Hand-over note: provincial plant-protection office

The office will tender for a crop-spraying quadcopter drone for its district teams, who treat rice and orchard plots that tractors can't enter. Expect 300 aircraft a year under a framework contract. Bids are compared on price and on the price list for spares.

What they need:
- 20 kg of liquid per flight. Take-off mass is 60 kg at most, so 40 kg ready to fly with an empty tank.
- 0.14 h of hover at 60 kg on one battery, drawing about 7 kW.
- Peak thrust of at least 1.7 times the take-off weight, for gusts and for stopping a descent.
- At least 4 L/min of spray in total.
- Packed for the road without tools, it must stand on 1,000 x 1,000 mm of pickup floor.
- Electronics housings to IP54. The aircraft lives outdoors with pesticide, dust, sun and a rinse every evening.
- It flies planned routes by satellite position, holds its height over the crop, sees obstacles ahead and sends a live picture.

The districts already own batteries and chargers, and we must take their pack: 14 cells, 53.2 V, 22 Ah (1,170 Wh), 20 C peak, 9.5 kg, 112 x 214 mm in plan and 202 mm high. It has a handle on top and goes straight in and out by hand. The pack drawing fixes its side slots, catch and contacts.

Broken arms are their commonest repair. A district workshop must be able to change one with hand tools, without soldering or gluing.

The tender ceiling is about 9,000 US dollars without the pack, so we should aim to build it for 5,000. Tooling has to pay for itself within about three years of this volume. How and where we make it is open.

**Design reasoning**

**Sixty kilograms on one battery**

At 60 kg the aircraft weighs 589 N, so each rotor hovers at 147 N. The given pack decides the rotor size, because hover power at a fixed thrust falls as the diameter grows. I take 1,016 mm rotors. At an estimated 7 N m and 2,300 rpm (241 rad/s), four of them need 6.7 kW at the shafts, or about 7.5 kW from the pack at 90 % efficiency. A 762 mm rotor would make a smaller aircraft but would need about 10 kW, which empties 1,170 Wh in 7 minutes. That misses the hover time.

Thrust and torque rise with the square of speed. At 3,200 rpm a rotor gives about 290 N for 13.5 N m. The direct-drive motor, built round a bought stator and magnets, turns 85 rpm per volt, so it makes 9.55 / 85 = 0.112 N m per ampere: 62 A hovering and 120 A at the peak. The controller is rated at 80 A, with a 120 A peak. Gearing would save motor mass but add a wearing part in the spray.

**Arms that pass each other**

The rotor axes stand about 1,163 mm apart lengthwise, which leaves about 150 mm between tips. Such arms can't fold downward: the hinges are at most 0.52 m above the ground and the arms reach 0.54 m. Folded sideways in one plane, the front and rear arms of a side would collide.

So the frame has two parallel decks, 138 mm apart, the front one higher. The front arms fold backward over the rear arms, which fold forward, each through 120 degrees. Two sloping 57 x 25 mm box rails in 6061 join the decks. Four cleats tie the nose's bulkhead and the tail's apron to the plates opposite, so that both work as shear webs and the two sides can't rack.

**A hinge that must not open in flight**

At full thrust the hinge sees 290 N x 0.542 m = 157 N m. The arm tips about the upper edge of its butting face, 27 mm above the middle of pin and hook. These share about 157 / 0.027 = 5.8 kN, roughly 2.9 kN each.

A screwed clamp would hold this but needs a tool and can be left loose. I use an 8 mm hardened pin on one side and a long lever with a hook on the other. The hook's face is a 6 degree wedge, which friction above tan 6° = 0.105 keeps shut and which takes up wear. Greasy steel can fall to that, so the arm's shaking must also show that the hook doesn't creep. Beside the throat the hook is 6.2 mm deep and 9.5 mm thick, and sees about 480 MPa in bending and tension, so the lever is hardened 420 stainless steel. The throat's 2.5 mm corner raises that locally, and the fatigue life is still to be worked out. A safety catch props its handle. A switch in the root sees a magnet in the hook, and the motors start only when all four hooks are home.

**Stiffness against the rotor's own beat**

At the socket's mouth the 40 x 34 mm carbon tube sees 290 N x 0.452 m / 3,003 mm³ = 44 MPa, so strength doesn't size it. Vibration does. Hovering at full load shakes the arm at 2,300 / 60 = 38 Hz. With common fibre, at 120 GPa along the tube, I estimate the first bending mode at 45 Hz with a rigid hinge and 40 Hz with a yielding one, which is too close. So the tube is wrapped from high-modulus fibre, at 200 GPa. With a rigid hinge the mode rises to 45 x (200 / 120)^0.5 = 58 Hz. The hinge yields as before, which leaves (1/58² + 1/40² - 1/45²)^-0.5 = 48 Hz, a quarter above hover. This fibre is dearer, but a wider tube would change socket and mount. A 1 mm wall has 39 % of the stiffness and would put the mode near 36 Hz even with a rigid hinge, to be crossed at every take-off.

**Cables through a joint that folds**

Two power leads, a signal cable and the spray hose cross the hinge in one conduit, 30 mm from the pin. Folding through 120 degrees (2.09 rad) draws out 63 mm. A loose coil of three turns in the tube holds about 110 mm more than the straight run. Outside loops would be simpler but would catch on crops and on the pickup.

**Blades on shoulder screws**

A 0.15 kg blade, centred about 0.2 m out, pulls 0.15 x 0.2 x 335² = 3.4 kN at the peak speed. It turns on an 8 mm shoulder screw seated in both hub and clamp plate: 34 MPa in shear if the two share evenly, and 3,400 x (20 / 4 - 12 / 8) / 50.3 = 237 MPa in bending, where class 12.9 yields near 1,080. The root is 13 mm thick. Glass-filled nylon moulded that thick in one shot cools slowly and forms voids, so a thin spar is moulded first and the blade over it.

**Liquid, pack and pumps**

The HDPE tank rests on the rails behind the pack. Its shape suits both rotational and blow moulding; for 300 a year I choose rotational moulding, because its tool is far cheaper and the price aim leaves little for tools. The wall is 4.5 mm. Two 5 L/min pumps hang below, and feed four 1.2 L/min nozzles under the motors.

The pack slides down two acetal guides with 0.5 mm of play at each side. It hangs on their tongues, and its socket floats on rubber, so the contacts carry no weight.

**Dry electronics in a wet aircraft**

Flight controller, radio, power module and distribution board share one bay in the nose. A foam gasket is squeezed from 3 to 1.9 mm by hard stops, and slit rubber walls seal round the cables that enter at the sides. Separate sealed boxes would need a gland for every cable. The speed controllers sit by the motors and are potted. The motors stay open for cooling, under a disc that sheds spray.

**Processes for three hundred aircraft**

The decks are laser-cut 5052 sheet, bent where a web is needed, which takes no tool of its own; a cast frame would. This also serves the price. Hinge roots and sockets are milled 6061. Parts needed four times per aircraft can carry tools: moulded pods, die-cast finned controller covers, and an extruded profile for the motor mounts. Nose cover and tray are moulded in ASA, since formed sheet would need its screw wells and bosses glued on. The skids are bent tube.

**Assembly and the broken arm**

Roots go into the rails, then the lower plates with their electronics, the pumps and the skids. Each arm is built on the bench with its loom, pinned on and plugged in. Upper plates, tank, nose, propellers and pack follow.

To change an arm, the workshop takes off the nose cover and upper deck (for a rear arm also the tank and the tail's upper plate), slackens the conduit's set screw, pulls the plugs and the hose, and draws the hinge pin. The bay's walls are slit, so cables come out with their plugs on.

**Check against the brief**

- 20 kg payload: to be tested; the tank should hold 23 L to the brim.
- 40 kg ready to fly: about 36.3 kg estimated (body 13.6, arms 9.2, rotors 4, pack 9.5); to be weighed.
- 7 kW hovering: missed at 60 kg, at about 7.5 kW. At the expected 36.3 + 20 = 56.3 kg it should be near 7.5 x (56.3 / 60)^1.5 = 6.8 kW. Bigger rotors would need longer arms; would the office accept 7.5 kW at 60 kg?
- 0.14 h hover: to be tested. At 7.5 kW it takes 1.05 of 1.17 kWh, a thin reserve.
- Thrust 1.7 times the weight: 4 x 290 / 589 = 1.97, or 4 x 270 / 589 = 1.83 under the current cap, to be tested.
- Spray 4 L/min: 4.8 L/min by the nozzles' rating, to be tested under pressure.
- Packed size: met, about 810 x 840 mm over nose, skids and folded blades.
- IP54 housings: to be tested.
- Pesticide, dust, sun and evening rinse: not shown. The open motors need sealed bearings specified, and a running motor, plastics and seals must be tried in all four.
- Planned routes, height, obstacles and live picture: to be tested; satellite antennas, a height radar, a forward radar, a camera and a radio are fitted.
- Given pack, by hand: not yet shown. The guides stand 215 mm apart for its 214 mm, before tolerances; slots, catch and contacts must be checked against the pack drawing, and the districts' packs tried.
- Arm change with hand tools: met; every joint between arm and frame is a pin, a hook, a screw or a push-in connection, though a rear arm needs the tank off.
- Cost and tooling payback: not costed. Quotes for parts, and for tools spread over some 900 aircraft, must settle both before the bid. The rotationally moulded tank and sheet decks serve the price. The high-modulus tubes work against it, and make an arm dearer on the price list for spares.

Weak spots: bursts of thrust still pass through the arm's bending mode, at about 48 x 60 = 2,900 rpm. The mode is only estimated, so a complete arm must be shaken up to 3,200 / 60 = 53 Hz, to prove that it lies well clear of hover and that the arm stands the crossing. The controllers are at their limit at peak thrust, and the pack would be just beyond its own: about 20 kW at a voltage sagging to 45 V is some 450 A, against its 440 A. So the flight controller is set to cap the pack at 400 A, lest its protection cut out in flight; 18 kW still gives 290 x 0.9^(2/3) = 270 N a rotor. The blade's neck needs a fatigue test. The arms' branches have no fuse, because a blown one would drop the aircraft. That leaves a short there to the pack's fuse and protection board; whether they cut it off before an 8 mm² lead burns must be worked out. Nothing on board holds the folded blades, so four red straps are to come in the box, which aren't in the model yet; for the road, each ties a folded pair to its arm's tube.

To the office: no aircraft should be released to fly before a complete arm has stood the shaking, blade neck and hook are proven against fatigue, and the current cap has held at full thrust with the aircraft tied down.

design.py (build123d, millimetres) builds the pieces and their assembly, and ends with product, the parts list, where each made piece names the folder of its shop programs. Part 1 of 5:

FILE: design.py
"""HR20 agricultural spraying quadcopter. The nose points to -x, the aircraft's right side is +y."""

import math
from functools import cache

from build123d import *


def sin(angle):
    return math.sin(math.radians(angle))


def cos(angle):
    return math.cos(math.radians(angle))


def tan(angle):
    return math.tan(math.radians(angle))


SIDES = (-1, 1)
CLEAR = {3: 3.4, 4: 4.5, 5: 5.5, 6: 6.6}  # clearance holes of metric screws
PLATE = 3.04  # all sheet of the frame

# ---- Z frame: two parallel decks, the front one higher, joined by sloping rails
FRAME_X, FRAME_Z = -1, 481
DECK_TILT, RAIL_TILT, DECK_RISE = 8.5, 10.5, 69
RAIL_ANGLE = DECK_TILT + RAIL_TILT
RAIL_W, RAIL_H, RAIL_WALL, RAIL_IN = 25.4, 57.15, 3, 140
RAIL_OUT = RAIL_IN + RAIL_W
RAIL_BOLTS = [(175, -15), (169, 4), (145, -10)]  # along and up the rail at its rear end
FRAME = Pos(FRAME_X, 0, FRAME_Z) * Rot(0, -DECK_TILT, 0)
NOSE = FRAME * Pos(0, 0, DECK_RISE)
TAIL = FRAME * Pos(0, 0, -DECK_RISE)
RAIL = Pos(FRAME_X, 0, FRAME_Z) * Rot(0, RAIL_TILT, 0)

# ---- Hinge root; places on a deck are given outward from the middle of the frame
HINGE_X, HINGE_Y, ARM_ANGLE, FOLD = 226, 187, 49, 120
HINGE_H, LUG_GAP, LUG_R, PIN_D, PIN_Y = 54, 36.2, 10, 8, 30
DECK_FACE = HINGE_H / 2 + PLATE
SHOULDER_X, TONGUE_X, TONGUE_PLAY, TONGUE_LIFT, TONGUE_LEAD = 175, 122, 0.3, 1, 1.5  # epoxy fills the play in the extruded rail
ROOT_IN, ROOT_OUT, BUTT_WALL, WINDOW_X, ROOT_R = 122, 256, 14, (197, 234), 7
ROOT_SCREWS = [(x, y) for x in (186, 245) for y in (130, 148)]
ROOT_TAP, KNUCKLE_FLOOR, KNUCKLE_ROOM, CABLE_BORE, CABLE_DEPTH = 15, 20, 17, 28, 24
CATCH, CATCH_D, CATCH_L, CATCH_SINK, HOOK_ROOM, HOOK_FLOOR = (-10, -33), 6, 40, 8, 24, -22.5
CATCH_PRESS, CATCH_OVER = 0.02, 0.01  # reamed under size for the m6 dowels of root and safety catch
SENSOR_Y, SENSOR_D, SENSOR_L, MAGNET_H = -41, 6, 16, 3  # the switch faces a magnet in the hook
SLOT_R, LUG_RELIEF, LUG_FLAT, KNUCKLE_FLAT = 3.3, 10.6, 21, 21.6  # inside corners of milled slots

# ---- Arm socket, latch and tube
TUBE_D, TUBE_X, TUBE_L, BOND = 40, 10, 432, 0.1
TUBE_BORE, TUBE_MODULUS = 34, 200  # GPa; this wall and a high-modulus fibre keep the arm's first bending mode well above the hovering speed
SOCKET_L, SOCKET_W, SOCKET_BEVEL, SLEEVE_D, SLEEVE_X, SLEEVE_COLLAR, TUBE_SCREW_X, TUBE_HOLE = 50, 50, 5, 46, 90, (49, 3), 30, 5.1
KNUCKLE_R, KNUCKLE_H, HEEL = 9.5, 34, 8
BUSH_D, BUSH_L, BUSH_FLANGE, BUSH_R = 10, 8.5, (15, 1), 1  # the knuckle is countersunk for the radius under the flange
PIN_PLAY, PIN_TAIL, CLIP_PLAY = 0.04, 3, 0.2
PIVOT, EAR_H, EAR_R, LEVER_T, LEVER_SLOT, LEVER_SWING, LEVER_REST = (28, -33), 26, 8, 9.53, 10.2, 11, 4
SPRING_X, SPRING_D, SPRING_WIRE, SPRING_SEAT, SPRING_L, SPRING_FREE = 44, 9, 1.3, 2.5, 14, 17
HANDLE_X, HANDLE_R, LEVER_BACK, RUNNING = 152, 5, -45.5, 0.1
HOOK_WEDGE, HOOK_R, HOOK_REACH, HOOK_NOSE, HOOK_RAMP = 6, 2.5, 4, -22, 6.5
SAFETY_W, SAFETY_H, SAFETY_TOE, SAFETY_FLOOR, SAFETY_PIN, SAFETY_LEAN = 9, 16, 23, 5.2, 4, 2.5  # it leans past centre against its stop
PINS = {"hinge": (PIN_D, HINGE_H, (13, 2.5), (7, 1.1)), "latch": (CATCH_D, EAR_H, (9.5, 2), (5, 0.8))}  # bore, grip, head, and the groove for a DIN 6799 clip
BAND_X, BAND_L, BAND_D, BAND_BORE = 172, 25, 47, TUBE_D - 1.2
ARM_LANE, LEAD_D, HOSE_D, SIGNAL_D = (7, 6), 5.5, 6, 3  # what runs through the tube
CONDUIT_D, CONDUIT_END = 18.5, 95  # slit corrugated conduit NW 14 round the loom, from the root into the tube
BUNDLE = {(1, 1): (2.8, 2.9), (-1, 1): (-2.8, 2.9), (1, -1): (1.5, -2.9), (-1, -1): (-3.3, -1.9)}  # leads, hose and signal cable in the conduit, by lane and level
GRIP_X, GRIP_L, GRIP_RIB, GRIP_GROOVE = -7, 13, (16.5, 1.2), (25, 6)  # the bush that anchors it in the root; rib and groove: diameter, width
COIL_X, COIL_R, COIL_TURNS = (104, 344), 15, 3  # the loom's spare length for the fold
CROSS_X, CROSS_GAP = (-136, -112), 7  # middle and end of the supply leads' crossing in a mirrored arm, from the motor's axis
LINER_D, LINER_BORE, LINER_FLARE, LINER_PRESS = 30, 25, 1.8, 0.08
PHASE_D, PHASE_X, PHASE_PITCH, LEAD_X, GROMMET_T, KNIFE = 4.6, -79, 4.8, -89.5, 4, 0.2  # where the leads rise through the mount, and the slits in rubber
ARM_L = 542

# ---- Holders of the folded arms
HOLDER_T, HOLDER_FOOT, HOLDER_STEM, HOLDER_HUMP, HOLDER_SCREWS = 15.875, 24, (6, 29), 1.9, (-1.5, -14.5)

# ---- Motor mount, controller and pod; x from the motor's axis, z from the tube's
MOUNT_X, MOUNT_END, MOUNT_W, MOUNT_D, MOUNT_DECK, MOUNT_TOP = -197, 50, 64, 45, 21, 26
SLEEVE_END, SLIT, EAR_X, CLAMP_EAR, CLAMP_Z, CLAMP_X = -25, 2, (-160, -110), (8, -31), -26.5, (-148, -122)
KEY_X, KEY_HOLE, KEY_SEAT = -187, 4.1, (9, 25)  # the tip of a screw under the controller's cover stands in the tube's wall, and sets the roll and the length of the arm
PILOT_D, MOTOR_SCREWS = 32, [(x, y) for x in (-16, 16) for y in (-16, 16)]
SLOT_DEPTH, LEAD_SLOT, PHASE_SLOT = 12, (-86, 26, 26), (-39, 14, 20)  # middle, length, width
ESC_X, ESC_L, ESC_W, ESC_H, ESC_LOW, ESC_WALL, ESC_DRAFT = -132, 128, 62, 29, 21, 2.2, 10
ESC_SCREWS, ESC_PILOT = [(x, y) for x in (-186, -78) for y in (-26, 26)], (2.3, 9)
SIDE_X, SIDE_Z, SIDE_PAD, SIDE_DRAFT = (-172, -122), 5, (12, 63, 10), 3  # screws through the cover into the controller
FINS, FIN_PITCH, FIN_T, FIN_X = 7, 8, 2.6, -128
ESC_BEVEL, ESC_PANEL, ESC_PAD = 5, (28, 9, 1.8), (-158, 28, 26, 0.6)  # the end panel: width, foot, depth; the raised pad: middle, length, width, height
SUPPLY_PLUG, PHASE_PLUG, ESC_SHELF_X = (22, 10, 8), (18, 8, 8), -97  # under a shelf of the controller
POD_X, POD_W, POD_Z, POD_WALL, POD_DRAFT, POD_SCREWS = 47, 50, -30, 2.2, 3, [(8, -29), (8, 29)]
POD_KEEL = (33, 8)  # width, height
NOZZLE_X, NOZZLE_D = 28, 8

# ---- Motor, from the top of the mount
MOTOR_D, BASE_FOOT, BASE_CONE, BASE_H, PILOT_H = 100, 64, 8, 11, 3
TOWER_D, TOWER_H, STATOR_Z, STATOR_D, STATOR_H, SLOTS, POLES = 36, 38, 15, 90, 22, 36, 42
BEARING_D, BEARING_W, SHAFT_D, BEARING_Z, BEARING_PRESS = 28, 8, 12, (3, 30), 0.024  # seats for 6001 C3 bearings, tight to 95 C
PRELOAD_D, PRELOAD_H = 17, 1.5  # a wave spring on the upper inner ring
YOKE_IN, YOKE_Z, YOKE_H, AIR_GAP, YOKE_BOND = 96, 12, 31.5, 0.5, 0.06
BELL_Z, BELL_T, BOSS_D, BOSS_Z, SHAFT_HEAD, PRESS = YOKE_Z + YOKE_H, 1.5, 46, 48, (20, 5), 0.02
VENTS, BELL_VENT, BASE_VENT = 6, (35, 16), (39, 15)  # radius of the circle, diameter
DISC_D, DISC_T, DISC_RIM, DISC_BEND, TRIM_ACROSS = 122, 1.9, 7, 3.8, [(0, s * y) for y in (42, 50) for s in SIDES]
TRIM_SCREWS = TRIM_ACROSS + [(s * 52.5, 0) for s in SIDES]  # two more lie under the blades

# ---- Propeller, 40 inch
HUB_Z, HUB_W, HUB_BASE, HUB_BLOCK, BLADE_X, HUB_REACH = BOSS_Z + DISC_T, 32, 10, 38, 35, 14
HUB_SCREWS = [(x, y) for x in (-12, 12) for y in (-10.5, 10.5)]
BLADE_PIN, SHOULDER_L, SHOULDER_THREAD, SHOULDER_HEAD, HEAD_SEAT = 8, 25, 11, (13, 5.5), (14, 4)  # ISO 7379 screw from below, its head sunk in the hub
ROOT_T, ROOT_EYE, NECK_W, NECK_X, EYE_BUSH, THRUST_D, THRUST_T, CLAMP_T = 13, 15.5, 32, 34, (12, 12), 28, 1, 4.76
HUB_H = HUB_BASE + ROOT_T + 2 * THRUST_T
BLADE_Z = HUB_Z + HUB_BASE + THRUST_T + ROOT_T / 2
BLADE_ROWS = [  # from the pivot: place, leading edge, chord, pitch, thickness, and how square the section is
    (-17, 16.5, 35, 0, 15, 1), (-2, 16.5, 35, 0, 15, 1), (12, 16.5, 35, 0, 14.4, 1), (24, 16.7, 35.5, 1, 12.6, 0.85), (38, 18, 38, 6, 10.6, 0.55), (55, 22, 48, 15, 8.4, 0.25),
    (85, 29, 67, 22, 5.9, 0), (125, 33, 75, 22, 5.3, 0), (185, 33, 72, 19, 4.7, 0), (265, 30, 63, 16, 4.2, 0), (345, 24, 52, 13, 3.5, 0), (410, 15, 40, 11, 2.8, 0), (450, 5, 28, 10, 2.2, 0), (473, -8, 14, 9, 1.6, 0)]
TRAIL_T, CAMBER = 0.9, 0.04
HEEL_X = 15  # a flat on the eye, where the gate is trimmed
SPAR_SHARE, SPAR_EYE = 0.32, 18  # a spar of the same nylon fills the middle third of root and neck, which are too thick for one shot
SPAR_ROWS = [(-12, 0.37, 0.57), (-8, 0.2, 0.74), (-2, 0.12, 0.82), (12, 0.1, 0.84), (24, 0.09, 0.85), (38, 0.08, 0.87), (55, 0.08, 0.82), (85, 0.13, 0.56)]  # place, and from and to as shares of the chord
MOTOR_ROLL = {-1: 8, 1: 4}  # front and rear motors lean back about their tubes
ARMS = [(-1, -1), (1, -1), (1, 1), (-1, 1)]  # end and side: front left, rear left, rear right, front right
ROTOR_POSE = (0, 0, 4, 0)
STOW_TURN = 12  # folded blades are turned this far outward before the arm swings in

# ---- Decks
BEND_R = 4
DECK_IN, DECK_NOTCH, BULKHEAD_Y, BULKHEAD_H = 202, 119, 98, 53
DECK_END = [(SHOULDER_X + 2, DECK_NOTCH, 3), (SHOULDER_X + 2, 159, 4)]
TAIL_X, TAIL_Y, TAIL_CORNER = 282, 105, 168
DECK_SIDE, DECK_NOSE = (254, 158, 4), [(268, 144, 6), (286, 141, 3), (286, 86, 2), (293.5, 86, 2), (293.5, 138, 3), (330, 136, 10), (361, 84, 10)]  # slotted for the tray's wall
UPPER_X, UPPER_OPENING, UPPER_NOTCH = (-282.7, -195.5), (-254, 80), (-232, 20)
CLEAT, CLEAT_L, CLEAT_Y, CLEAT_TAP = 15.875, 40, {-1: 64, 1: 82}, 12  # cleats join bulkhead and apron to the plate opposite, so that both work as shear webs
CLEAT_WEB, CLEAT_DROP, CLEAT_PLATE = (-14.5, 14.5), 10.5, (-6, 6)  # their screws: along the cleat, and from the plate
WHIP, WHIP_D, WHIP_L, WHIP_LEAN, WHIP_STUD = (208, 168), 13, 66, 35, 6.35
CLINCH_D = 5.4  # shank of an M4 self-clinching nut
COVER_SCREWS = [(x, y) for x in (211, 243) for y in (-113, 113)]
DAMPERS, DAMPER_D, DAMPER_H = [(x, y) for x in (213, 243) for y in (-27, 27)], 10, 8
BOARD_X, BOARD_L, BOARD_W, BOARD_R, BOARD_T, BOARD_LIFT = -262, 100, 120, 4, 2, 10
BOARD_HOLES = [(x, y) for x in (-45, 45) for y in (-32, 32)]
MAIN_PADS, MAIN_HOLE = [(-38, -13), (-38, 13)], 7  # on the board: minus, plus
TERMINAL, LUG_PALM, LUG_BARREL, MAIN_D, MAIN_BOW = (13, 12, 10), (13, 2.5, 8), (11, 18, 45), 9, 34  # across flats, height, thread; width, thickness, reach; diameter, length, rise
ARM_PLUGS, POLE_PITCH, ARM_HOLE = {-1: (-4, 29.5, 90), 1: (-8, 52, 0)}, 11, 4.2  # of a front and of a rear arm: place on the board, and turn
POWER_PLUG, POWER_SOCKET_H, POWER_NOSE = (22, 11, 12), 17, 8
PUMP_PLUGS, FEED_PLUG, CONTROL_PLUG = {-1: (-28, -52), 1: (-28, 52)}, (-42, -52), (-42, 50)
LANE_Y, THIN_Y, HOSE_Y, RAIL_LANE, CLIP_U = 114.5, 112.8, 118.5, 129, (-65, 65)  # cable ways beside the battery and beside the tank
LEAD_Z, LEAD_HOLE, DATA_Z, DATA_HOLE, SERVICE_HOLE, SERVICE_D = 10, 15, -3, 8, (-258, 107), 22
FLOAT_SCREWS, FLOAT_HOLE, FLOAT_GAP, FLOAT_PIN = [(s * 33, z) for s in SIDES for z in (13, -3)], 10, 3.5, 6  # the battery's socket floats on rubber
BAY_Y, BAY_T, BAY_SQUEEZE, FOAM_T, FOAM_GAP, GASKET_W = 88, 6, 0.8, 3, 1.9, 7  # seals of the electronics bay
BAY_LEADS, BAY_COLUMNS, BAY_ROWS = (-218, -228), (-238, -246, -254), (-6, -13, -20)  # where cables pass its walls
BAY_HOLES = {"front signal": (0, 0, 3), "front switch": (1, 0, 3), "coax": (2, 0, 3), "rear signal": (0, 1, 3), "rear switch": (1, 1, 3), "upper service": (2, 1, 3), "pump": (0, 2, 4), "lower service": (2, 2, 3)}
MODULES = {"radio": (-323, 88, 56, 40, 24), "power": (-323, -88, 56, 40, 18), "hub": (-338, 0, 34, 66, 14)}  # x, y, length, width, height

# ---- Nose, on the front deck
NOSE_WALL, NOSE_R, COVER_Z = 2.5, 4, DECK_FACE + FOAM_GAP
NOSE_RIM = [(-402, 76), (-349, 160), (-196, 180)]
CROWN = [(-386, 70, 75), (-198, 88, 96)]
CHEEK, CHEEK_BACK = [(-386, 80, 57), (-288, 95, 76), (-339, 142, 45), (-280, 158, 53)], [(-250, 43), (-268, 74)]
CROWN_Y, LEDGE = 81, [(-288, 82, 79), (-253, 98, 82), (-198, 98, 87)]  # a lower ledge flanks the rear of the crown
SHELF_Z, ANTENNA, ANTENNA_H, STUD_D, STUD_L = 49, (-227, 137), 70, 12, 9
POSTS, POST_Z, POST_INSERT = [(-376, s * 56) for s in SIDES], 60, (5, 8)  # screws from below draw the cover's front onto two posts of the tray
PUCK_X, PUCK_Z, PUCK_D, PUCK_H = -346, 86, 80, 21
CHIN, TRAY_Z, TRAY_X, TRAY_LEAN, SCOOP = -360, -60, -284, 6, (0.1, 0.4, 14, 18)  # the scoop: from and to along its facet, top, lean
TRAY_SCREWS = [(x, s * y) for x, y in ((-338, 62), (-306, 114)) for s in SIDES]
BRACKET_X, BRACKET_SCREWS, SENSOR_WAY = -354, [(-332, -20), (-332, 20)], (-304, 0)
SENSOR_HOLE, SENSOR_HOLE_D, SENSOR_WAY_D = (-316, 0), 9, 12
RADAR_SIZE, RADAR_SCREWS, CAMERA_SCREWS = (26, 86, 62), [(17, y) for y in (-26, 26)], [(38, y) for y in (-13, 13)]  # screws: down the bracket, across
CAMERA_X, CAMERA_DROP, CAMERA_D, SENSOR_DROPS = 16, 76, 46, (20, 33)  # the drops: where the cables leave radar and camera

# ---- Battery and pumps
BATTERY_X, BATTERY_L, BATTERY_W, BATTERY_Z, BATTERY_TOP = -148, 112, 214, 405, 607
FINGER_ROOM = 25  # under the battery's handle
FLOOR_Z, STRAP_X, STRAP_HEAD, STRAP_BOLTS, FLOOR_TAIL = 294, (-162, -136), (-178, -120, 495, 564), (313, 329), (-18, 66)
GUIDE_Z, GUIDE_H, GUIDE_L, GUIDE_TONGUE, GUIDE_SCREWS, GUIDE_PILOT = 545, 19.05, 56, (20, 6), (-19, 19), (3.2, 17)
STEADY_Z, STEADY_L, STEADY_SCREWS = 412, 26, (-7, 7)
GUARD_T, GUARD_R, GUARD_Y, GUARD_L, GUARD_Z, GUARD_FLANGE, GUARD_SCREWS = 1.9, 2, 108.5, 110, 450, 118.5, [(x, 127) for x in (-9, 9)]  # between battery and cables
GUIDE_LEAD, STEADY_LEAD, GUIDE_CORNER, BATTERY_LEAD = 3, 5, 1.2, 5  # lead-ins
LATCH_T, LATCH_X, LATCH_Y, LATCH_W, LATCH_R, LATCH_TAB, LATCH_FLARE, LATCH_KNEE_Z = 0.61, -133, 108, 26, 2.5, 24, 30, 612
LATCH_SCREWS, BARB_W, BARB_Z, BARB_OUT = [(x, 115.5) for x in (-7, 7)], 11, (592, 603), 4.5  # the barb is on the battery's side
PLUG_X, PLUG_W, PLUG_Z, PILOT_PIN = -182, 82, (506, 541), (31, 6, 22)  # the guide pins: y, diameter, length
PUMP_X, PUMP_Z, PUMP_Y, PUMP_D, PUMP_HEAD, PUMP_END = -42, 264, 48, 50, (52, 46), 130
PUMP_SCREWS = [(x, y) for x in (-16, 16) for y in (-10, 10)]
METER_X, METER_SIZE, METER_SCREWS = -128, (36, 124, 42), (-40, 40)

# ---- Tank and filler head
TANK_WALL, TANK_R, TANK_DRAFT, UNDER_LEAN = 4.5, 7, 3, 42
TANK_PARTING, PARTING_RISE = [(-86, 548), (150, 505), (330, 517)], 2.4  # the widest line, seen from the side; rounding lifts it
TANK_CREASE = [(-82, 108, 615), (112, 126, 634), (264, 108, 594)]
CHANNEL_W, CHANNEL, BELLY_W, BELLY_Z, TOE, OUTLET_X, OUTLET_D = 104, 12, 244, 287, [(-148, 367), (-86, 405)], 50, 20
LUG_X, LUG_L, LUG_H, LUG_Y, LUG_SLOPE, CLAMP_L, CLAMP_WALL, CLAMP_BOLTS = -14, 56, 30, 201, 32, 28, 5, (-7.5, 7.5)
RIB_IN, RIB_W, RIB_H, RIB_DRAFT, PAD_T, PAD_GAP = 13, 14, 7, 11, 3, 2.4  # a moulded rib on each lug stands in a fork of the clamp
INSERT, INSERT_HEAD = (6, 19, (6, 16)), (9, 0.8)  # diameter, length and thread of a closed rivet nut, and its flange
FILLER_X, FILLER_D, NECK_Z, NECK_L, NECK_WIDE, NECK_HOLE = 121, 64, 644, 124, 88, 50
LID_X, LID_W, LID_Z, LID_R, LID_WALL, LID_DRAFT = (6, 240), 126, 693, 27, 2.5, 2
LID_SKIRT = [(0, 648), (116, 648), (132, 634), (250, 603)]
LID_RECESS, LID_STEP, LID_BEAD, LID_SCREWS = (178, 78, 7), (196, 644, 1), (90, 651, 1), [(x, y) for x in (-47, 47) for y in (-20, 20)]
GRILLE, GRILLE_D = [(9 * i, 667 + 8 * k) for i in range(-3, 4) for k in (-1, 0, 1)], 5
COLLAR_D, COLLAR_Z, CAP_D, CAP_T, GASKET_T, GASKET_D = 72, 699, 78, 6, 3, (60, 73)
LIP_H, LIP_CATCH, CAP_SQUEEZE, CAP_BEAD, CAP_PLUG = 2.5, (1, 0.7), 0.3, 0.9, 10  # the cap's bead snaps under a lip of the filler
VENT_D, VALVE_D, VALVE_GRIP, VALVE_L = 3, 6, 5, 12  # a duckbill valve hangs under the cap's vent
OUTLET_H, OUTLET_THREAD, FILTER_REACH = 13, 16, 16  # M16 x 1.5 of the filter

# ---- Landing gear
SKID_D, SKID_WALL, SKID_R, FOOT_D, FOOT_L = 22.225, 2.4, 60, 35, 34
LEG, LEG_FLANGE, LEG_BOSS, LEG_DEPTH, LEG_BORE = (221, 139), 5, 30, 40, 22.5
LEG_BOLT = LEG_FLANGE + LEG_DEPTH - 14
SKID_CORNERS = [(-408, 204, 140), (-366, 214, FOOT_D / 2), (-266, 212, FOOT_D / 2), (-160, 192, 88), (140, 186, 94), (250, 182, FOOT_D / 2), (424, 182, FOOT_D / 2)]
LEG_DROP = {-1: 105, 1: 85}  # from the deck to the first bend
FOOT_X, BRACE_Z, BRACE_D, BRACE_WALL, LAMP_Z, LAMP_TURN, SADDLE_Z = (-304, 294), 212, 19.05, 1.5, 215, 39, 15.5
SADDLE_L, SADDLE_W, SADDLE_WALL, SADDLE_EDGE, SADDLE_CUP, PLUG_L, FOOT_SCREW, FOOT_LIP = 46, 25.6, 3, 4, 18, 20, 22, 6


# ======================================================================== helpers
def bore(at, along, d, depth):
    """Cuts a flat-ended hole from a point."""
    add(Solid.make_cylinder(d / 2, depth, Plane(at, z_dir=along)), mode=Mode.SUBTRACT)


def peg(at, along, d, length):
    add(Solid.make_cylinder(d / 2, length, Plane(at, z_dir=along)))


def cone(at, along, d, length, draft, mode=Mode.ADD):
    """A boss or a cored hole that narrows from its root."""
    add(Solid.make_cone(d / 2, d / 2 - length * tan(draft), length, Plane(at, z_dir=along)), mode=mode)


def slab(x, y, z, mode=Mode.ADD):
    add(Solid.make_box(x[1] - x[0], y[1] - y[0], z[1] - z[0], Plane((x[0], y[0], z[0]))), mode=mode)


def turned(profile):
    """A piece turned about z from its (radius, z) outline."""
    with BuildPart() as piece:
        with BuildSketch(Plane.XZ):
            Polygon(*profile, align=None)
        revolve(axis=Axis.Z)
    return piece.part


def ring(inner, outer, z0, z1):
    return turned([(inner / 2, z0), (outer / 2, z0), (outer / 2, z1), (inner / 2, z1)])


def outline(points):
    """A face from corners (x, y) or (x, y, radius)."""
    area = sum(a[0] * b[1] - b[0] * a[1] for a, b in zip(points, points[1:] + points[:1]))
    face = Face(Wire.make_polygon([p[:2] for p in (points if area > 0 else points[::-1])]))
    for p in (p for p in points if len(p) > 2):
        face = face.fillet_2d(p[2], [face.vertices().sort_by_distance((*p[:2], 0))[0]])
    return face


def both_sides(half):
    """Corners of one side, followed by their twins on the other."""
    return half + [(p[0], -p[1], *p[2:]) for p in half[::-1]]


def drafted(x, length, width, radius, z0, z1, draft):
    """A block with round corners that narrows from z0 to z1."""
    less = abs(z1 - z0) * tan(draft)
    with BuildPart() as block:
        for z, step in ((z0, 0), (z1, less)):
            with BuildSketch(Plane.XY.offset(z)):
                with Locations((x, 0)):
                    RectangleRounded(length - 2 * step, width - 2 * step, max(radius - step, 1))
        loft(ruled=True)
    return block.part


def leaning(a, b, angle, up=1):
    """A facet through the rim from a to b (front to rear on the right side) that leans inward, up or down."""
    a, b = Vector(a), Vector(b)
    return a, b, a + Vector((b - a).Y, -(b - a).X).normalized() * sin(angle) + Vector(0, 0, up * cos(angle))


def twin(point):
    x, y, z = point
    return x, -y, z


def across(a, b):
    """A facet that runs straight across the aircraft through two (x, z) places."""
    return (a[0], 0, a[-1]), (b[0], 0, b[-1]), (a[0], 1, a[-1])


def faceted(facets, inside, radius, wall, paired=()):
    """A convex body with round edges. Each facet is three points; paired facets stand on both sides. With a wall: the room inside."""
    with BuildPart() as body:
        with Locations(inside):
            Box(1500, 1500, 1500)
        for a, b, c in (map(Vector, f) for f in [*facets, *paired, *([twin(p) for p in f] for f in paired)]):
            normal = (b - a).cross(c - a).normalized()
            normal *= math.copysign(1, normal.dot(a - Vector(inside)))
            split(bisect_by=Plane(a - normal * radius, z_dir=normal), keep=Keep.BOTTOM)
        offset(amount=radius - wall, kind=Kind.ARC)
    return body.part


def blank_disc(d, holes):
    with BuildSketch() as disc:
        Circle(d / 2)
        for x, y, hole in holes:
            with Locations((x, y)):
                Circle(hole / 2, mode=Mode.SUBTRACT)
    return disc.face()


def allowance(angle, radius=BEND_R, thick=PLATE):
    """The flat length that a bend takes."""
    return math.radians(abs(angle)) * (radius + (0.38 if radius <= thick else 0.43 if radius <= 3 * thick else 0.5) * thick)


def sheet(flat, thick=PLATE, bends=(), radius=BEND_R):
    """A blank, folded from its rim inward. A bend: the x where it starts, the side that turns, its angle (up is positive)."""
    piece = Solid.extrude(flat, (0, 0, thick))
    for start, side, angle in bends:
        length = allowance(angle, radius, thick)
        tab = piece.split(Plane((start, 0, 0), z_dir=(side, 0, 0)))
        tab = min(tab if isinstance(tab, list) else tab.solids(), key=lambda s: abs(s.center().Y))
        flap = tab.split(Plane((start + side * length, 0, 0), z_dir=(side, 0, 0)))
        hinge = Axis((start, 0, thick + radius if angle > 0 else -radius), (0, -side * math.copysign(1, angle), 0))
        knee = Solid.revolve(tab.faces().sort_by(Axis.X)[0 if side > 0 else -1], abs(angle), hinge)
        piece = piece.cut(tab).fuse(knee, flap.translate((-side * length, 0, 0)).rotate(hinge, abs(angle))).clean()
    return piece


def blank(rim, holes):
    """A flat outline with holes (x, y, diameter)."""
    with BuildSketch() as flat:
        add(outline(rim))
        for x, y, d in holes:
            with Locations((x, y)):
                Circle(d / 2, mode=Mode.SUBTRACT)
    return flat.face()


def hand_of(end, side):
    """1 where the hinge pin lies to the left of the arm and the rotor turns clockwise."""
    return end * side


def arm_frame(end, side):
    """At the butting faces of a hinge, x along the arm."""
    return FRAME * Pos(end * HINGE_X, side * HINGE_Y, -end * DECK_RISE) * Rot(0, 0, side * (ARM_ANGLE if end > 0 else 180 - ARM_ANGLE))


def mount_frame(end, side):
    return arm_frame(end, side) * Pos(ARM_L, 0, 0) * Rot(side * MOTOR_ROLL[end], 0, 0)


def at(frame, *point):
    return (frame * Pos(*point)).position


def way(frame, *direction):
    return (at(frame, *direction) - frame.position).normalized()


# ======================================================================== nose
RIM = [(x, y, DECK_FACE) for x, y in NOSE_RIM]


@cache
def nose_skin(wall=0):
    """Crown, ledges, cheeks and antenna shelves."""
    below, back = across((0, 0), (1, 0)), RIM[2][0]
    front, bevel = across(RIM[0], CROWN[0]), (RIM[1], RIM[2], CHEEK[3])
    with BuildPart() as skin:
        add(faceted([below, front, across(*CROWN), across((back, DECK_FACE), CROWN[1])], (-300, 0, 50), NOSE_R, wall, [leaning(*CROWN, 20), leaning(*((x, CROWN_Y, z) for x, _, z in CROWN), 20)]))
        add(faceted([across((0, 15), (1, 15)), across(*LEDGE[::2]), across((LEDGE[0][0] - 12, 0), (LEDGE[0][0] - 12, 1)), across((back - 1, DECK_FACE), (CROWN[1][0] - 1, CROWN[1][2]))], (-240, 0, 50), NOSE_R, wall, [leaning(a, b, 12) for a, b in zip(LEDGE, LEDGE[1:])]))
        add(faceted([below, across((RIM[0][0] + 3, DECK_FACE), (CROWN[0][0] + 3, CROWN[0][2])), across(CHEEK_BACK[1], (0, CHEEK_BACK[1][1])), across(*CHEEK_BACK)], (-300, 0, 40), NOSE_R, wall,
                    [CHEEK[:3], (RIM[0], RIM[1], CHEEK[0]), bevel]))
        add(faceted([across((0, 8), (1, 8)), across((ANTENNA[0], SHELF_Z), (ANTENNA[0] + 100, SHELF_Z - 100 * tan(DECK_TILT))), across((-290, 0), (-290, 1)), across((back, DECK_FACE), CROWN[1])], (-240, 0, 20), NOSE_R, wall, [bevel]))
        cone((PUCK_X, 0, PUCK_Z - 20), (0, 0, 1), PUCK_D - 2 - 2 * wall, 20 - wall, 3)
    return skin.part


@cache
def chin_skin(wall=0):
    """With a shallow scoop beside the radar on each side."""
    keel, (start, end, top, lean) = [(CHIN, 62, TRAY_Z), (-322, 128, TRAY_Z)], SCOOP
    front, corner, below = facet = leaning(RIM[0], RIM[1], 13, -1)
    a, b = (front + (corner - front) * share + (below - front) * ((DECK_FACE - top) / cos(13)) for share in (start, end))
    out = Vector(-(b - a).Y, (b - a).X).normalized() * 30
    scoop = [leaning(a, b, lean, -1), *((p, p + out + (p - q).normalized() * 20, p + (p - q).normalized() * 4 - (0, 0, 80)) for p, q in ((a, b), (b, a))), (a + out, b + out, a + out + (0, 0, 1)), across((0, POST_Z + 20), (1, POST_Z + 20)), across((0, -90), (1, -90))]
    hollow = faceted(scoop, (a + b + out) / 2, NOSE_R, -wall)
    with BuildPart() as skin:
        add(faceted([across((0, POST_Z + 10), (1, POST_Z + 10)), across((0, TRAY_Z), (1, TRAY_Z)), across(RIM[0], keel[0]), across((TRAY_X, DECK_FACE), (TRAY_X - TRAY_LEAN, TRAY_Z))], (-320, 0, 0), NOSE_R, wall,
                    [facet, leaning(RIM[1], RIM[2], 9, -1), (*keel, (-345, 130, -38))]))
        add([hollow, hollow.mirror(Plane.XZ)], mode=Mode.SUBTRACT)
    return skin.part


def tray_back(z):
    """The x of the tray's rear face."""
    return TRAY_X - TRAY_LEAN * (DECK_FACE - z) / (DECK_FACE - TRAY_Z)


# ======================================================================== tank
def tank_rim(x, y):
    (x0, z0), (x1, z1) = TANK_PARTING[:2] if x <= TANK_PARTING[1][0] else TANK_PARTING[1:]
    return x, y, z0 + (z1 - z0) * (x - x0) / (x1 - x0)


def tank_sides(*corners):
    """Walls above the widest line and the slopes under it."""
    rim = [tank_rim(*c) for c in corners]
    return [leaning(a, b, angle, up) for a, b in zip(rim, rim[1:]) for angle, up in ((TANK_DRAFT, 1), (UNDER_LEAN, -1))]


def lug_seat(side):
    """On the slope of a lug, z outward."""
    return RAIL * Pos(0, side * (LUG_Y - RIB_IN), RAIL_H / 2 + LUG_H + RIB_IN * tan(LUG_SLOPE)) * Rot(-side * LUG_SLOPE, 0, 0)


@cache
def tank_skin(wall=0):
    """Hull with its channel, wings, lugs, belly, toe and neck; slopes lead from one to the next."""
    def seat(lift):
        return [across(*(tuple(at(RAIL, x, 0, RAIL_H / 2 + lift)) for x in (0, 100))), across(*(tuple(at(TAIL, x, 0, DECK_FACE + 8 + lift)) for x in (200, 300)))]

    def level(z):
        return across((0, z), (1, z))

    def upright(x):
        return across((x, 0), (x, 1))

    def on_seat(x, y):
        return x, y, FRAME_Z + RAIL_H / 2 / cos(RAIL_TILT) - (x - FRAME_X) * tan(RAIL_TILT)

    def body(facets, inside, paired, wall=wall):
        return faceted(facets, inside, TANK_R, wall, paired)

    front, middle, rear = TANK_CREASE
    nose, half, step, lug = TANK_PARTING[0][0], BELLY_W / 2, CHANNEL_W / 2, at(RAIL, LUG_X, 0, RAIL_H / 2 + LUG_H).X
    eye = [Vector(tank_rim(lug + x, LUG_Y - y)) + (0, 0, PARTING_RISE) for x, y in ((-LUG_L / 2 - 21, 45), (-LUG_L / 2, 0), (LUG_L / 2, 0), (LUG_L / 2 + 30, 30))]
    neck = [(FILLER_X + x * NECK_L / 2, y * NECK_WIDE / 2, NECK_Z) for x, y in ((-1, 0), (-1, 0.7), (-0.7, 1), (0.7, 1), (1, 0.7), (1, 0))]
    foot = [on_seat(*p) for p in ((-70, 110), (-45, half + 4), (144, half + 4), (176, 94), (176, 0))]
    toe = [(TOE[0][0], 0, TOE[0][1]), (TOE[0][0], 24, TOE[0][1]), (nose, 88, TOE[1][1])]
    bow, keel = tank_sides((nose, 100), (-38, 180)), ((-50, half - 3, 410), (45, half - 8, 345), (10, 72, 305))
    with BuildPart() as skin:
        add(body([*seat(0), across(front, middle), across(middle, rear), *tank_sides((nose, 0), (nose, 1)), *tank_sides((320, 1), (320, 0))], (60, 0, 560),
                 [*bow, *tank_sides((-38, 180), (110, 180), (274, 124), (320, 40)), (front, middle, (-38, 178, 584)), (middle, rear, (127, 160, 597))]))
        bank = leaning((front[0], step, front[2]), (middle[0], step, middle[2]), -35)
        for floor in (across((front[0], front[2] - CHANNEL), (middle[0], middle[2] - CHANNEL)), across((front[0], front[2] - CHANNEL - 7), (front[0] + 8, front[2] - CHANNEL + 1))):
            add(body([floor, level(700), upright(-150), across((LID_X[0] + 20, 620), (LID_X[0] + 30, 630))], (-90, 0, 660), [bank], -wall), mode=Mode.SUBTRACT)
        add(body([*seat(4), level(612), across((150, 612), (270, 572)), upright(24), upright(270)], (150, 0, 540),
                 [*tank_sides((18, 140), (76, 201), (148, 201), (272, 118)), ((75, 199, 587), (145, 199, 572), (127, 160, 597)), ((75, 199, 576), (50, 176, 576), (104, 170, 613))]))
        add(body([seat(4)[0], level(575), upright(-56), upright(60)], (lug, 0, 545),
                 [*(leaning(a, b, 4, up) for a, b in zip(eye, eye[1:]) for up in SIDES), [at(RAIL, x, LUG_Y - y, RAIL_H / 2 + LUG_H + y * tan(LUG_SLOPE)) for x, y in ((0, 0), (1, 0), (0, 1))]]))
        add(body([level(560), level(BELLY_Z), upright(nose), across((-90, 345), (18, BELLY_Z + 6)), across((172, 540), (168, 400)), across((168, 350), (122, BELLY_Z))], (50, 0, 420),
                 [leaning((-60, half, 520), (160, half, 520), 1.5, -1), ((-40, half - 5, 362), (150, half - 5, 362), (60, 55, BELLY_Z)), leaning((142, half, 520), (172, 92, 520), 2, -1),
                  leaning((nose, 96, 550), (-44, half + 1, 550), 0.5, -1), keel, ((128, half - 3, 430), (168, 80, 360), (92, 80, 312))]))
        add(body([seat(16)[0], seat(-40)[0], tank_sides((nose, 0), (nose, 1))[1], leaning(*foot[3:], 45, -1)], (50, 0, 500), [bow[1], *(leaning(a, b, 45, -1) for a, b in zip(foot, foot[1:4]))]))
        add(body([across(*TOE), across((TOE[0][0], 344), (0, 318)), upright(-30), leaning(*toe[:2], 10, -1)], (-100, 0, 360), [leaning(*toe[1:], 12, -1), keel, ((0, 96, 0), (1, 96, 0), (0, 96, 1))]))
        add(body([level(585), level(NECK_Z), leaning(*neck[:2], 35), leaning(*neck[4:], 35)], (FILLER_X, 0, 620), [leaning(a, b, 35) for a, b in zip(neck[1:4], neck[2:5])]))
        thick = RIB_W + 20 * tan(RIB_DRAFT) - 2 * wall
        for side in SIDES:
            add(drafted(0, thick, thick + 2 * RIB_IN, thick / 2 - 0.5, -10, RIB_H - 1.1 * wall, RIB_DRAFT).moved(Pos(lug_seat(side).position - (0, side * RIB_IN, 0))))
    return skin.part


# ======================================================================== blades
def chord_point(row, share, face=0):
    """A point of a clockwise blade's section: share of the chord from the leading edge; face 1 above, -1 below, 0 on the camber line."""
    x, lead, chord, pitch, thick, square = row
    foil, box = 2.6 * math.sqrt(share) * (1 - share), math.sqrt(1 - (1 - share) ** 10) * (1 - share ** 10)
    half = (thick - TRAIL_T * 0.3) / 2 * (foil + square * (box - foil)) + TRAIL_T / 2 * math.sqrt(share)
    u, v = lead / cos(pitch) - share * chord, CAMBER * chord * (4 * share * (1 - share) - 0.7) * min(pitch / 9, 1) + face * half
    return Vector(x, -(u * cos(pitch) - v * sin(pitch)), u * sin(pitch) + v * cos(pitch))


def root_waste():
    """What lies beyond the round eye, the two flat seats and the flanks that stop the fold. The flanks sweep out into the neck."""
    with BuildPart() as waste:
        slab((-NECK_X, NECK_X), (-NECK_W, NECK_W), (-ROOT_T, ROOT_T))
        with BuildSketch():
            Circle(ROOT_EYE)
            add(outline(both_sides([(-2, ROOT_EYE - 0.2), (8, NECK_W / 2), (NECK_X - 11, NECK_W / 2, 50), (NECK_X + 9, NECK_W / 2 + 7)])))
            with Locations((-HEEL_X, 0)):
                Rectangle(ROOT_EYE, NECK_W, align=(Align.MAX, Align.CENTER), mode=Mode.SUBTRACT)
        extrude(amount=ROOT_T / 2, both=True, taper=1, mode=Mode.SUBTRACT)
    return waste.part


def blade_row(x):
    """The section at a row, or at any place in the root."""
    return x, *min(BLADE_ROWS, key=lambda row: abs(row[0] - x))[1:]


@cache
def blade_body():
    """One loft from the eye to the tip, with no step or flute."""
    shares = (1, 0.96, 0.88, 0.75, 0.55, 0.35, 0.18, 0.07, 0.015)
    with BuildPart() as body:
        sections = []
        for row in BLADE_ROWS:
            points = [*(chord_point(row, s, 1) for s in shares), chord_point(row, 0), *(chord_point(row, s, -1) for s in shares[::-1])]
            sections.append(Face(Wire([Edge.make_spline(points, parameters=[-math.sqrt(s) for s in shares] + [0] + [math.sqrt(s) for s in shares[::-1]]), Edge.make_line(points[-1], points[0])])))
        loft(sections)
        add(root_waste(), mode=Mode.SUBTRACT)
    return body.part


@cache
def spar_body():
    """A tongue with round edges that follows the blade's twist, and a sleeve from seat to seat."""
    turns, r = range(15, 360, 30), SPAR_EYE / 2
    with BuildPart() as spar:
        sections = []
        for x, start, end in SPAR_ROWS:
            points = [chord_point(blade_row(x), (start + end) / 2 + (end - start) / 2 * cos(a), SPAR_SHARE * (sin(a) + sin(3 * a) / 8) * 8 / 7) for a in turns]
            sections.append(Face(Wire([Edge.make_spline(points, parameters=list(turns)), Edge.make_line(points[-1], points[0])])))
        loft(sections, ruled=True)
        add(turned([(0, -ROOT_T / 2), (r - 0.2, -ROOT_T / 2), (r, 0), (r - 0.2, ROOT_T / 2), (0, ROOT_T / 2)]))
    return spar.part


def make_blade_spar_cw():
    """Its eye is moulded shut and filled from the middle, then reamed for the bush, so that no weld line lies on it."""
    with BuildPart() as spar:
        add(spar_body())
        bore((0, 0, -ROOT_T), (0, 0, 1), EYE_BUSH[0], 2 * ROOT_T)
    return spar.part


def make_blade_spar_ccw():
    return mirror(make_blade_spar_cw(), Plane.XZ)


@cache
def make_blade_cw():
    """Moulded over its spar and fused to it, so that root and neck are solid. It loops round the spar's sleeve."""
    with BuildPart() as blade:
        add(blade_body())
        add(spar_body(), mode=Mode.SUBTRACT)
    return blade.part


def make_blade_ccw():
    return mirror(make_blade_cw(), Plane.XZ)


# ======================================================================== landing gear
def leg_point(end, side, drop):
    """On the axis of a leg socket, measured down from the underside of its deck."""
    return at(FRAME, end * LEG[0], side * LEG[1], -end * DECK_RISE - DECK_FACE - drop)


def skid_corners(side):
    return [leg_point(-1, side, LEG_FLANGE), leg_point(-1, side, LEG_DROP[-1]), *(Vector(x, side * y, z) for x, y, z in SKID_CORNERS), leg_point(1, side, LEG_DROP[1]), leg_point(1, side, LEG_FLANGE)]


def on_leg(end, side, z):
    """The place and the upward direction of a leg's long straight at a height."""
    low, high = (skid_corners(side)[i] for i in ((2, 1) if end < 0 else (-3, -2)))
    return low + (high - low) * ((z - low.Z) / (high.Z - low.Z)), (high - low).normalized()


SADDLE_LEGS = ARMS[1:]  # the brace's two ends, and the lamp
SADDLE_ANGLE = math.degrees(math.asin(-on_leg(1, 1, BRACE_Z)[1].Y))


def saddle_frame(end, side):
    """On the leg's axis, at the lamp in front and the brace behind: z along the bolt, inward."""
    place, up = on_leg(end, side, LAMP_Z if end < 0 else BRACE_Z)
    square = (Vector(0, -side, 0) - up * up.dot(Vector(0, -side, 0))).normalized()
    return Plane(place, up * cos(SADDLE_ANGLE) - square * sin(SADDLE_ANGLE), square * cos(SADDLE_ANGLE) + up * sin(SADDLE_ANGLE)).location


def skid_holes(side):
    """Cross holes: a point on the tube's axis, and the direction."""
    saddles = [saddle_frame(*leg) for leg in SADDLE_LEGS if leg[1] == side]
    return [(leg_point(end, side, LEG_BOLT), Vector(0, -side, 0)) for end in SIDES] + [(s.position, way(s, 0, 0, 1)) for s in saddles]


@cache
def skid_tube():
    corners = skid_corners(1)
    with BuildPart() as skid:
        with BuildLine():
            FilletPolyline(*corners, radius=SKID_R)
        with BuildSketch(Plane(corners[0], z_dir=corners[1] - corners[0])):
            Circle(SKID_D / 2)
            Circle(SKID_D / 2 - SKID_WALL, mode=Mode.SUBTRACT)
        sweep()
    return skid.part


def drilled_skid(tube, side):
    with BuildPart() as skid:
        add(tube)
        for place, along in skid_holes(side):
            bore(place - along * SKID_D, along, CLEAR[5], 2 * SKID_D)
    return skid.part


def make_skid_right():
    return drilled_skid(skid_tube(), 1)


def make_skid_left():
    return drilled_skid(mirror(skid_tube(), Plane.XZ), -1)


def foot_section():
    with BuildSketch() as section:
        Circle(FOOT_D / 2)
        add(outline([(-FOOT_LIP, 0), (FOOT_LIP, 0), (FOOT_LIP, FOOT_SCREW + 6, 2), (-FOOT_LIP, FOOT_SCREW + 6, 2)]))
        Circle(SKID_D / 2 - 0.1, mode=Mode.SUBTRACT)
        Rectangle(1.5, 40, align=(Align.CENTER, Align.MIN), mode=Mode.SUBTRACT)
    return section.face()


def make_foot():
    with BuildPart() as foot:
        extrude(Plane.YZ * foot_section(), FOOT_L / 2, both=True)
        bore((0, -FOOT_LIP, FOOT_SCREW), (0, 1, 0), CLEAR[4], 2 * FOOT_LIP)
    return foot.part


LEG_SCREWS = [(x - LEG[0], y - LEG[1]) for x, y in ROOT_SCREWS]


def leg_flange():
    (x0, y0), (x1, y1) = LEG_SCREWS[0], LEG_SCREWS[-1]
    return outline([(x0 - 7, y0 - 8, 6), (x1 + 7, y0 - 8, 6), (x1 + 7, y1 + 8, 6), (x0 - 7, y1 + 8, 6)])


def leg_boss():
    return outline([(x * LEG_BOSS / 2, y * LEG_BOSS / 2, 10) for x, y in ((-1, -1), (1, -1), (1, 1), (-1, 1))])


def make_leg_socket():
    top = LEG_FLANGE + LEG_DEPTH
    with BuildPart() as socket:
        extrude(leg_flange(), LEG_FLANGE)
        extrude(leg_boss(), top)
        bore((0, 0, LEG_FLANGE), (0, 0, 1), LEG_BORE, LEG_DEPTH)
        cone((0, 0, top), (0, 0, -1), LEG_BORE + 1, 0.5, 45, Mode.SUBTRACT)
        bore((0, -LEG_BOSS, LEG_BOLT), (0, 1, 0), CLEAR[5], 2 * LEG_BOSS)
        for x, y in LEG_SCREWS:
            bore((x, y, 0), (0, 0, 1), CLEAR[5], LEG_FLANGE)
    return socket.part


SADDLE_LEG, SADDLE_SEAT = Rot(0, -SADDLE_ANGLE, 0), SKID_D + 0.02


def make_leg_saddle():
    """A trough on the leg, with a cup for the brace or the lamp's neck; the cup's floor is a rib."""
    with BuildPart() as trough:
        with BuildSketch(Plane(SADDLE_LEG * Plane.YZ.location)):
            Circle(SKID_D / 2 + SADDLE_WALL)
        extrude(amount=SADDLE_L, both=True)
        add(drafted(0, SADDLE_L, SADDLE_W, 2, 0, 20, 1), mode=Mode.INTERSECT)
    with BuildPart() as saddle:
        cone((0, 0, 2), (0, 0, 1), SADDLE_W - 0.6, SADDLE_Z + SADDLE_CUP - 2, 0.7)
        cone((0, 0, SADDLE_Z + SADDLE_CUP), (0, 0, -1), BRACE_D + 0.6, SADDLE_Z + SADDLE_CUP, 0.6, Mode.SUBTRACT)
        add([trough.part, drafted(0, BRACE_D + 2, 9, 1, 8, SADDLE_Z, 2)])
        split(bisect_by=Plane(SADDLE_LEG).offset(SADDLE_EDGE))
        bore(at(SADDLE_LEG, -SADDLE_L, 0, 0), way(SADDLE_LEG, 1, 0, 0), SADDLE_SEAT, 2 * SADDLE_L)
        bore((0, 0, 0), (0, 0, 1), CLEAR[5], SADDLE_Z)
    return saddle.part


BRACE_L = 2 * (saddle_frame(1, 1).position.Y - SADDLE_Z)
BRACE_BORE = BRACE_D - 2 * BRACE_WALL


def make_brace():
    return ring(BRACE_BORE, BRACE_D, -BRACE_L / 2, BRACE_L / 2)


PLUG_R = BRACE_BORE / 2 - 0.1  # bonded in the tube
PLUG_OUTLINE = [(PLUG_R - 0.5, 0), (PLUG_R, 0.5), (PLUG_R, PLUG_L - 0.5), (PLUG_R - 0.5, PLUG_L)]


def make_brace_plug():
    return turned([(2.5, 0), *PLUG_OUTLINE, (2.5, PLUG_L)])


# ======================================================================== frame
RAIL_L = 2 * SHOULDER_X / cos(RAIL_ANGLE)
RAIL_HOLES = [(end * u, end * w) for end in SIDES for u, w in RAIL_BOLTS]
RIVET_NUT = (7, 13, 5)  # diameter, length as set, and the plain shank before its thread
ROOT_ARM = Pos(HINGE_X, HINGE_Y) * Rot(0, 0, ARM_ANGLE)  # the arm's frame in the root's
FOLDED_BAND = at(ROOT_ARM * Pos(0, PIN_Y) * Rot(0, 0, FOLD), BAND_X + BAND_L / 2, -PIN_Y, 0)
HOLDER_X = round(FOLDED_BAND.X)

RIVET_HOLES = [(u, 0) for u in CLAMP_BOLTS] + [(end * (HOLDER_X / cos(RAIL_ANGLE) + b * sin(RAIL_ANGLE)), -end * b * cos(RAIL_ANGLE)) for end in SIDES for b in HOLDER_SCREWS]


def make_side_rail():
    with BuildPart() as rail:
        with BuildSketch(Plane.YZ):
            RectangleRounded(RAIL_W, RAIL_H, RAIL_WALL)
            Rectangle(RAIL_W - 2 * RAIL_WALL, RAIL_H - 2 * RAIL_WALL, mode=Mode.SUBTRACT)
        extrude(amount=RAIL_L, both=True)
        for end in SIDES:
            split(bisect_by=Plane((end * RAIL_L / 2, 0, 0), z_dir=(end * cos(RAIL_ANGLE), 0, end * sin(RAIL_ANGLE))), keep=Keep.BOTTOM)
        for places, d in ((RAIL_HOLES, CLEAR[5]), (RIVET_HOLES, RIVET_NUT[0])):  # through both walls, so that one rail serves both sides
            for u, w in places:
                bore((u, -RAIL_W, w), (0, 1, 0), d, 2 * RAIL_W)
    return rail.part


def flat_arm_holder():
    """x runs out from the rail, y toward the arm. The arm's rubber band springs the holder aside at the hump with 90 N, and the hump then draws the arm against its stop."""
    x, y = FOLDED_BAND.Y - RAIL_OUT, DECK_RISE - HOLDER_X * tan(RAIL_ANGLE)
    hump, (low, high) = y - BAND_D / 2 + HOLDER_HUMP, HOLDER_STEM
    with BuildSketch() as flat:
        add(outline([(0, -22), (HOLDER_FOOT, -22, 2), (HOLDER_FOOT, low, 2), (66, low, 20), (x - 2, hump - 13, 12), (x + 21, hump - 9, 1.5), (x + 21, hump - 4, 1.5), (x + 11, hump, 3), (x, hump),
                     (x - 14, y - 12), (x - 28, y - 12, 4), (56, high, 12), (0, high)]))
        with Locations((x - 1, y)):
            SlotCenterToCenter(2, BAND_D + 0.2, mode=Mode.SUBTRACT)
    return flat.face()


def make_arm_holder():
    with BuildPart() as holder:
        extrude(flat_arm_holder(), HOLDER_T)
        for y in HOLDER_SCREWS:
            bore((0, y, HOLDER_T / 2), (1, 0, 0), CLEAR[6], HOLDER_FOOT)  # wide, to set the seat against the folded arm
    return holder.part


TONGUE_Y = (RAIL_IN + RAIL_WALL + TONGUE_PLAY, RAIL_OUT - RAIL_WALL - TONGUE_PLAY)
TONGUE_BOLTS = [(u * cos(RAIL_ANGLE) + w * sin(RAIL_ANGLE), DECK_RISE - u * sin(RAIL_ANGLE) + w * cos(RAIL_ANGLE)) for u, w in RAIL_BOLTS]
RELIEF_R = 5


def on_root(x, y, *radius):
    return (*tuple(at(ROOT_ARM, x, y, 0))[:2], *radius)


def root_plan():
    lug, window = PIN_Y + LUG_R, (WINDOW_X[1] - HINGE_X + BUTT_WALL * cos(ARM_ANGLE)) / sin(ARM_ANGLE)
    with BuildSketch() as plan:
        add(outline([(TONGUE_X, TONGUE_Y[0] + TONGUE_LEAD), (TONGUE_X + TONGUE_LEAD, TONGUE_Y[0]), (SHOULDER_X, TONGUE_Y[0]), (SHOULDER_X, ROOT_IN), (WINDOW_X[0], ROOT_IN, 3), (WINDOW_X[0], 175, ROOT_R), on_root(-BUTT_WALL, 15, ROOT_R), on_root(-BUTT_WALL, -window, ROOT_R),
                     (WINDOW_X[1], ROOT_IN, 3), (ROOT_OUT, ROOT_IN, 5), on_root(0, (HINGE_X - ROOT_OUT) / sin(ARM_ANGLE), 3), on_root(0, lug), on_root(-BUTT_WALL, lug, 8), (SHOULDER_X, 175, 8), (SHOULDER_X, TONGUE_Y[1]),
                     (TONGUE_X + TONGUE_LEAD, TONGUE_Y[1]), (TONGUE_X, TONGUE_Y[1] - TONGUE_LEAD)]))
        with Locations(on_root(0, PIN_Y)):
            Circle(LUG_R)
        add(outline([on_root(*p) for p in ((0, 0), (LUG_R, 0), (LUG_R, LUG_FLAT), (0, LUG_FLAT))]), mode=Mode.SUBTRACT)
    return plan.face()


def tongue_waste():
    """Seen from the side: what lies under the tongue, which follows the rail's lower wall clear of its corners."""
    def floor(x):
        return x, DECK_RISE - x * tan(RAIL_ANGLE) - (RAIL_H / 2 - RAIL_WALL - TONGUE_LIFT) / cos(RAIL_ANGLE)

    with BuildSketch() as waste:
        add(outline([floor(TONGUE_X - 12), (TONGUE_X - 12, -HINGE_H), (SHOULDER_X, -HINGE_H), floor(SHOULDER_X)]))
        with Locations((SHOULDER_X - RELIEF_R, floor(SHOULDER_X)[1])):
            Circle(RELIEF_R)
    return waste.face()


def hook_room():
    return outline([(-80, -LEVER_SLOT / 2), (HOOK_FLOOR, -LEVER_SLOT / 2, SLOT_R), (HOOK_FLOOR, LEVER_SLOT / 2, SLOT_R), (-80, LEVER_SLOT / 2)])


def knuckle_room():
    return outline([(-KNUCKLE_ROOM, -LUG_GAP / 2, SLOT_R), (2 * LUG_R, -LUG_GAP / 2), (2 * LUG_R, LUG_GAP / 2), (-KNUCKLE_ROOM, LUG_GAP / 2, SLOT_R)])


@cache
def make_hinge_root_right():
    top, inward = HINGE_H / 2, way(ROOT_ARM, -1, 0, 0)
    with BuildPart() as root:
        extrude(root_plan(), top, both=True)
        extrude(Plane.XZ.offset(-RAIL_OUT) * tongue_waste(), RAIL_W, mode=Mode.SUBTRACT)
        extrude(ROOT_ARM * (Plane.YZ.offset(-HOOK_ROOM) * hook_room()), 2 * HOOK_ROOM, mode=Mode.SUBTRACT)
        extrude(ROOT_ARM * (Plane.XZ.offset(-KNUCKLE_FLOOR) * knuckle_room()), -HINGE_H, mode=Mode.SUBTRACT)
        bore(at(ROOT_ARM, 1, 0, 0), inward, CABLE_BORE, CABLE_DEPTH + 1)
        cone(at(ROOT_ARM, 0, 0, 0), inward, CABLE_BORE + 2, 1, 45, Mode.SUBTRACT)
        bore(at(ROOT_ARM, -HOOK_ROOM, SENSOR_Y, 0), inward, SENSOR_D + 0.1, SENSOR_L + 4)
        for place, d in ((on_root(0, PIN_Y), PIN_D), (on_root(*CATCH), CATCH_D - CATCH_PRESS)):
            bore((*place, -top), (0, 0, 1), d, HINGE_H)
        for side in SIDES:
            cone((*on_root(0, PIN_Y), side * top), (0, 0, -side), PIN_D + 1, 0.5, 45, Mode.SUBTRACT)
            bore((*on_root(*CATCH), side * top), (0, 0, -side), CATCH_SINK, top - CATCH_L / 2)
        for x, z in TONGUE_BOLTS:
            bore((x, RAIL_IN, z), (0, 1, 0), CLEAR[5], RAIL_W)
        for x, y in ROOT_SCREWS:
            for side in SIDES:
                bore((x, y, side * top), (0, 0, -side), 5, ROOT_TAP)
                bore((x, y, side * top), (0, 0, -side), 4.2, ROOT_TAP + 3)
        bore((*on_root(GRIP_X, 0), top), (0, 0, -1), 5, ROOT_TAP)
    return root.part


def make_hinge_root_left():
    return mirror(make_hinge_root_right(), Plane.XZ)


ROOT_HOLES = [(x, s * y, CLEAR[5]) for x, y in ROOT_SCREWS for s in SIDES]
BEND_OUT = BEND_R + PLATE
CROSS_TAPS, RADAR_WAY = [(x, y, 3) for x, y in DAMPERS], (228, 70)
BULKHEAD_X, APRON_X = -DECK_IN - PLATE, TAIL_X - PLATE  # their inner faces


def make_cleat():
    """y faces the web, z the plate."""
    with BuildPart() as cleat:
        Box(CLEAT_L, CLEAT, CLEAT)
        for place, along in CLEAT_HOLES:
            bore(place, along, 5, CLEAT_TAP)
            bore(place, along, 4.2, CLEAT)
    return cleat.part


CLEAT_HOLES = [((x, CLEAT / 2, CLEAT / 2 - CLEAT_DROP), (0, -1, 0)) for x in CLEAT_WEB] + [((x, 0, CLEAT / 2), (0, 0, -1)) for x in CLEAT_PLATE]


def cleat_holes(end, x, pair):
    """In a web or plate; they are wide, to take up the scatter of the bends."""
    return [(x, side * CLEAT_Y[end] + y, CLEAR[6]) for side in SIDES for y in pair]


def flat_cross_plate():
    """Under the tail, with a tab for each whip antenna."""
    x, y = WHIP
    rim = both_sides([(DECK_IN, DECK_NOTCH, 4), *DECK_END, (x - 10, 159, 2), (x - 10, y + 10, 8), (x + 10, y + 10, 8), (x + 10, 159, 2), DECK_SIDE, (DECK_SIDE[0], TAIL_Y, 8), (APRON_X, TAIL_Y, 3)])
    return blank(rim, ROOT_HOLES + [(x, s * y, WHIP_STUD + 0.3) for s in SIDES] + [(*RADAR_WAY, SERVICE_D)] + cleat_holes(1, APRON_X - CLEAT / 2, CLEAT_PLATE))


def rim_y(x):
    """Half the nose's width."""
    (x0, y0), (x1, y1) = NOSE_RIM[1:]
    return y0 + (y1 - y0) * (x - x0) / (x1 - x0)


UPPER_TAPS, UPPER_SEATS = [(-x, y, d) for x, y, d in CROSS_TAPS], [(-x, y, CLINCH_D) for x, y in COVER_SCREWS]


def flat_upper_deck():
    """It follows the cover's rim, and is open over the arms' plugs and the bow of the main leads."""
    (front, back), (x, y) = UPPER_X, UPPER_OPENING
    half = [(*UPPER_NOTCH, 6), (x, UPPER_NOTCH[1], 3), (x, y, 6), (front, y, 2), (front, rim_y(front) - 0.8, 1), (back, rim_y(back) - 0.8, 3), (back, 159, 3), *((-u, v, r) for u, v, r in DECK_END[::-1]), (back, DECK_NOTCH, 4)]
    return blank(both_sides(half), [(-u, v, d) for u, v, d in ROOT_HOLES] + cleat_holes(-1, BULKHEAD_X - CLEAT / 2, CLEAT_PLATE))


def drilled(piece, holes, thick=PLATE):
    with BuildPart() as plate:
        add(piece)
        for x, y, d in holes:
            bore((x, y, 0), (0, 0, 1), d, thick)
    return plate.part


def make_cross_plate():
    return drilled(sheet(flat_cross_plate()), CROSS_TAPS)


def make_upper_deck():
    return drilled(sheet(flat_upper_deck()), UPPER_TAPS + UPPER_SEATS)


def module_screws(name):
    x, y, length, width, _ = MODULES[name]
    return [(x, y + s * (width / 2 + 4)) for s in SIDES]


DECK_BENDS = [(-DECK_IN - BEND_OUT, 1, 90)]
DECK_TAPS = [(x, y, 3) for name in MODULES for x, y in module_screws(name)]
STANDOFF_D = 4.2
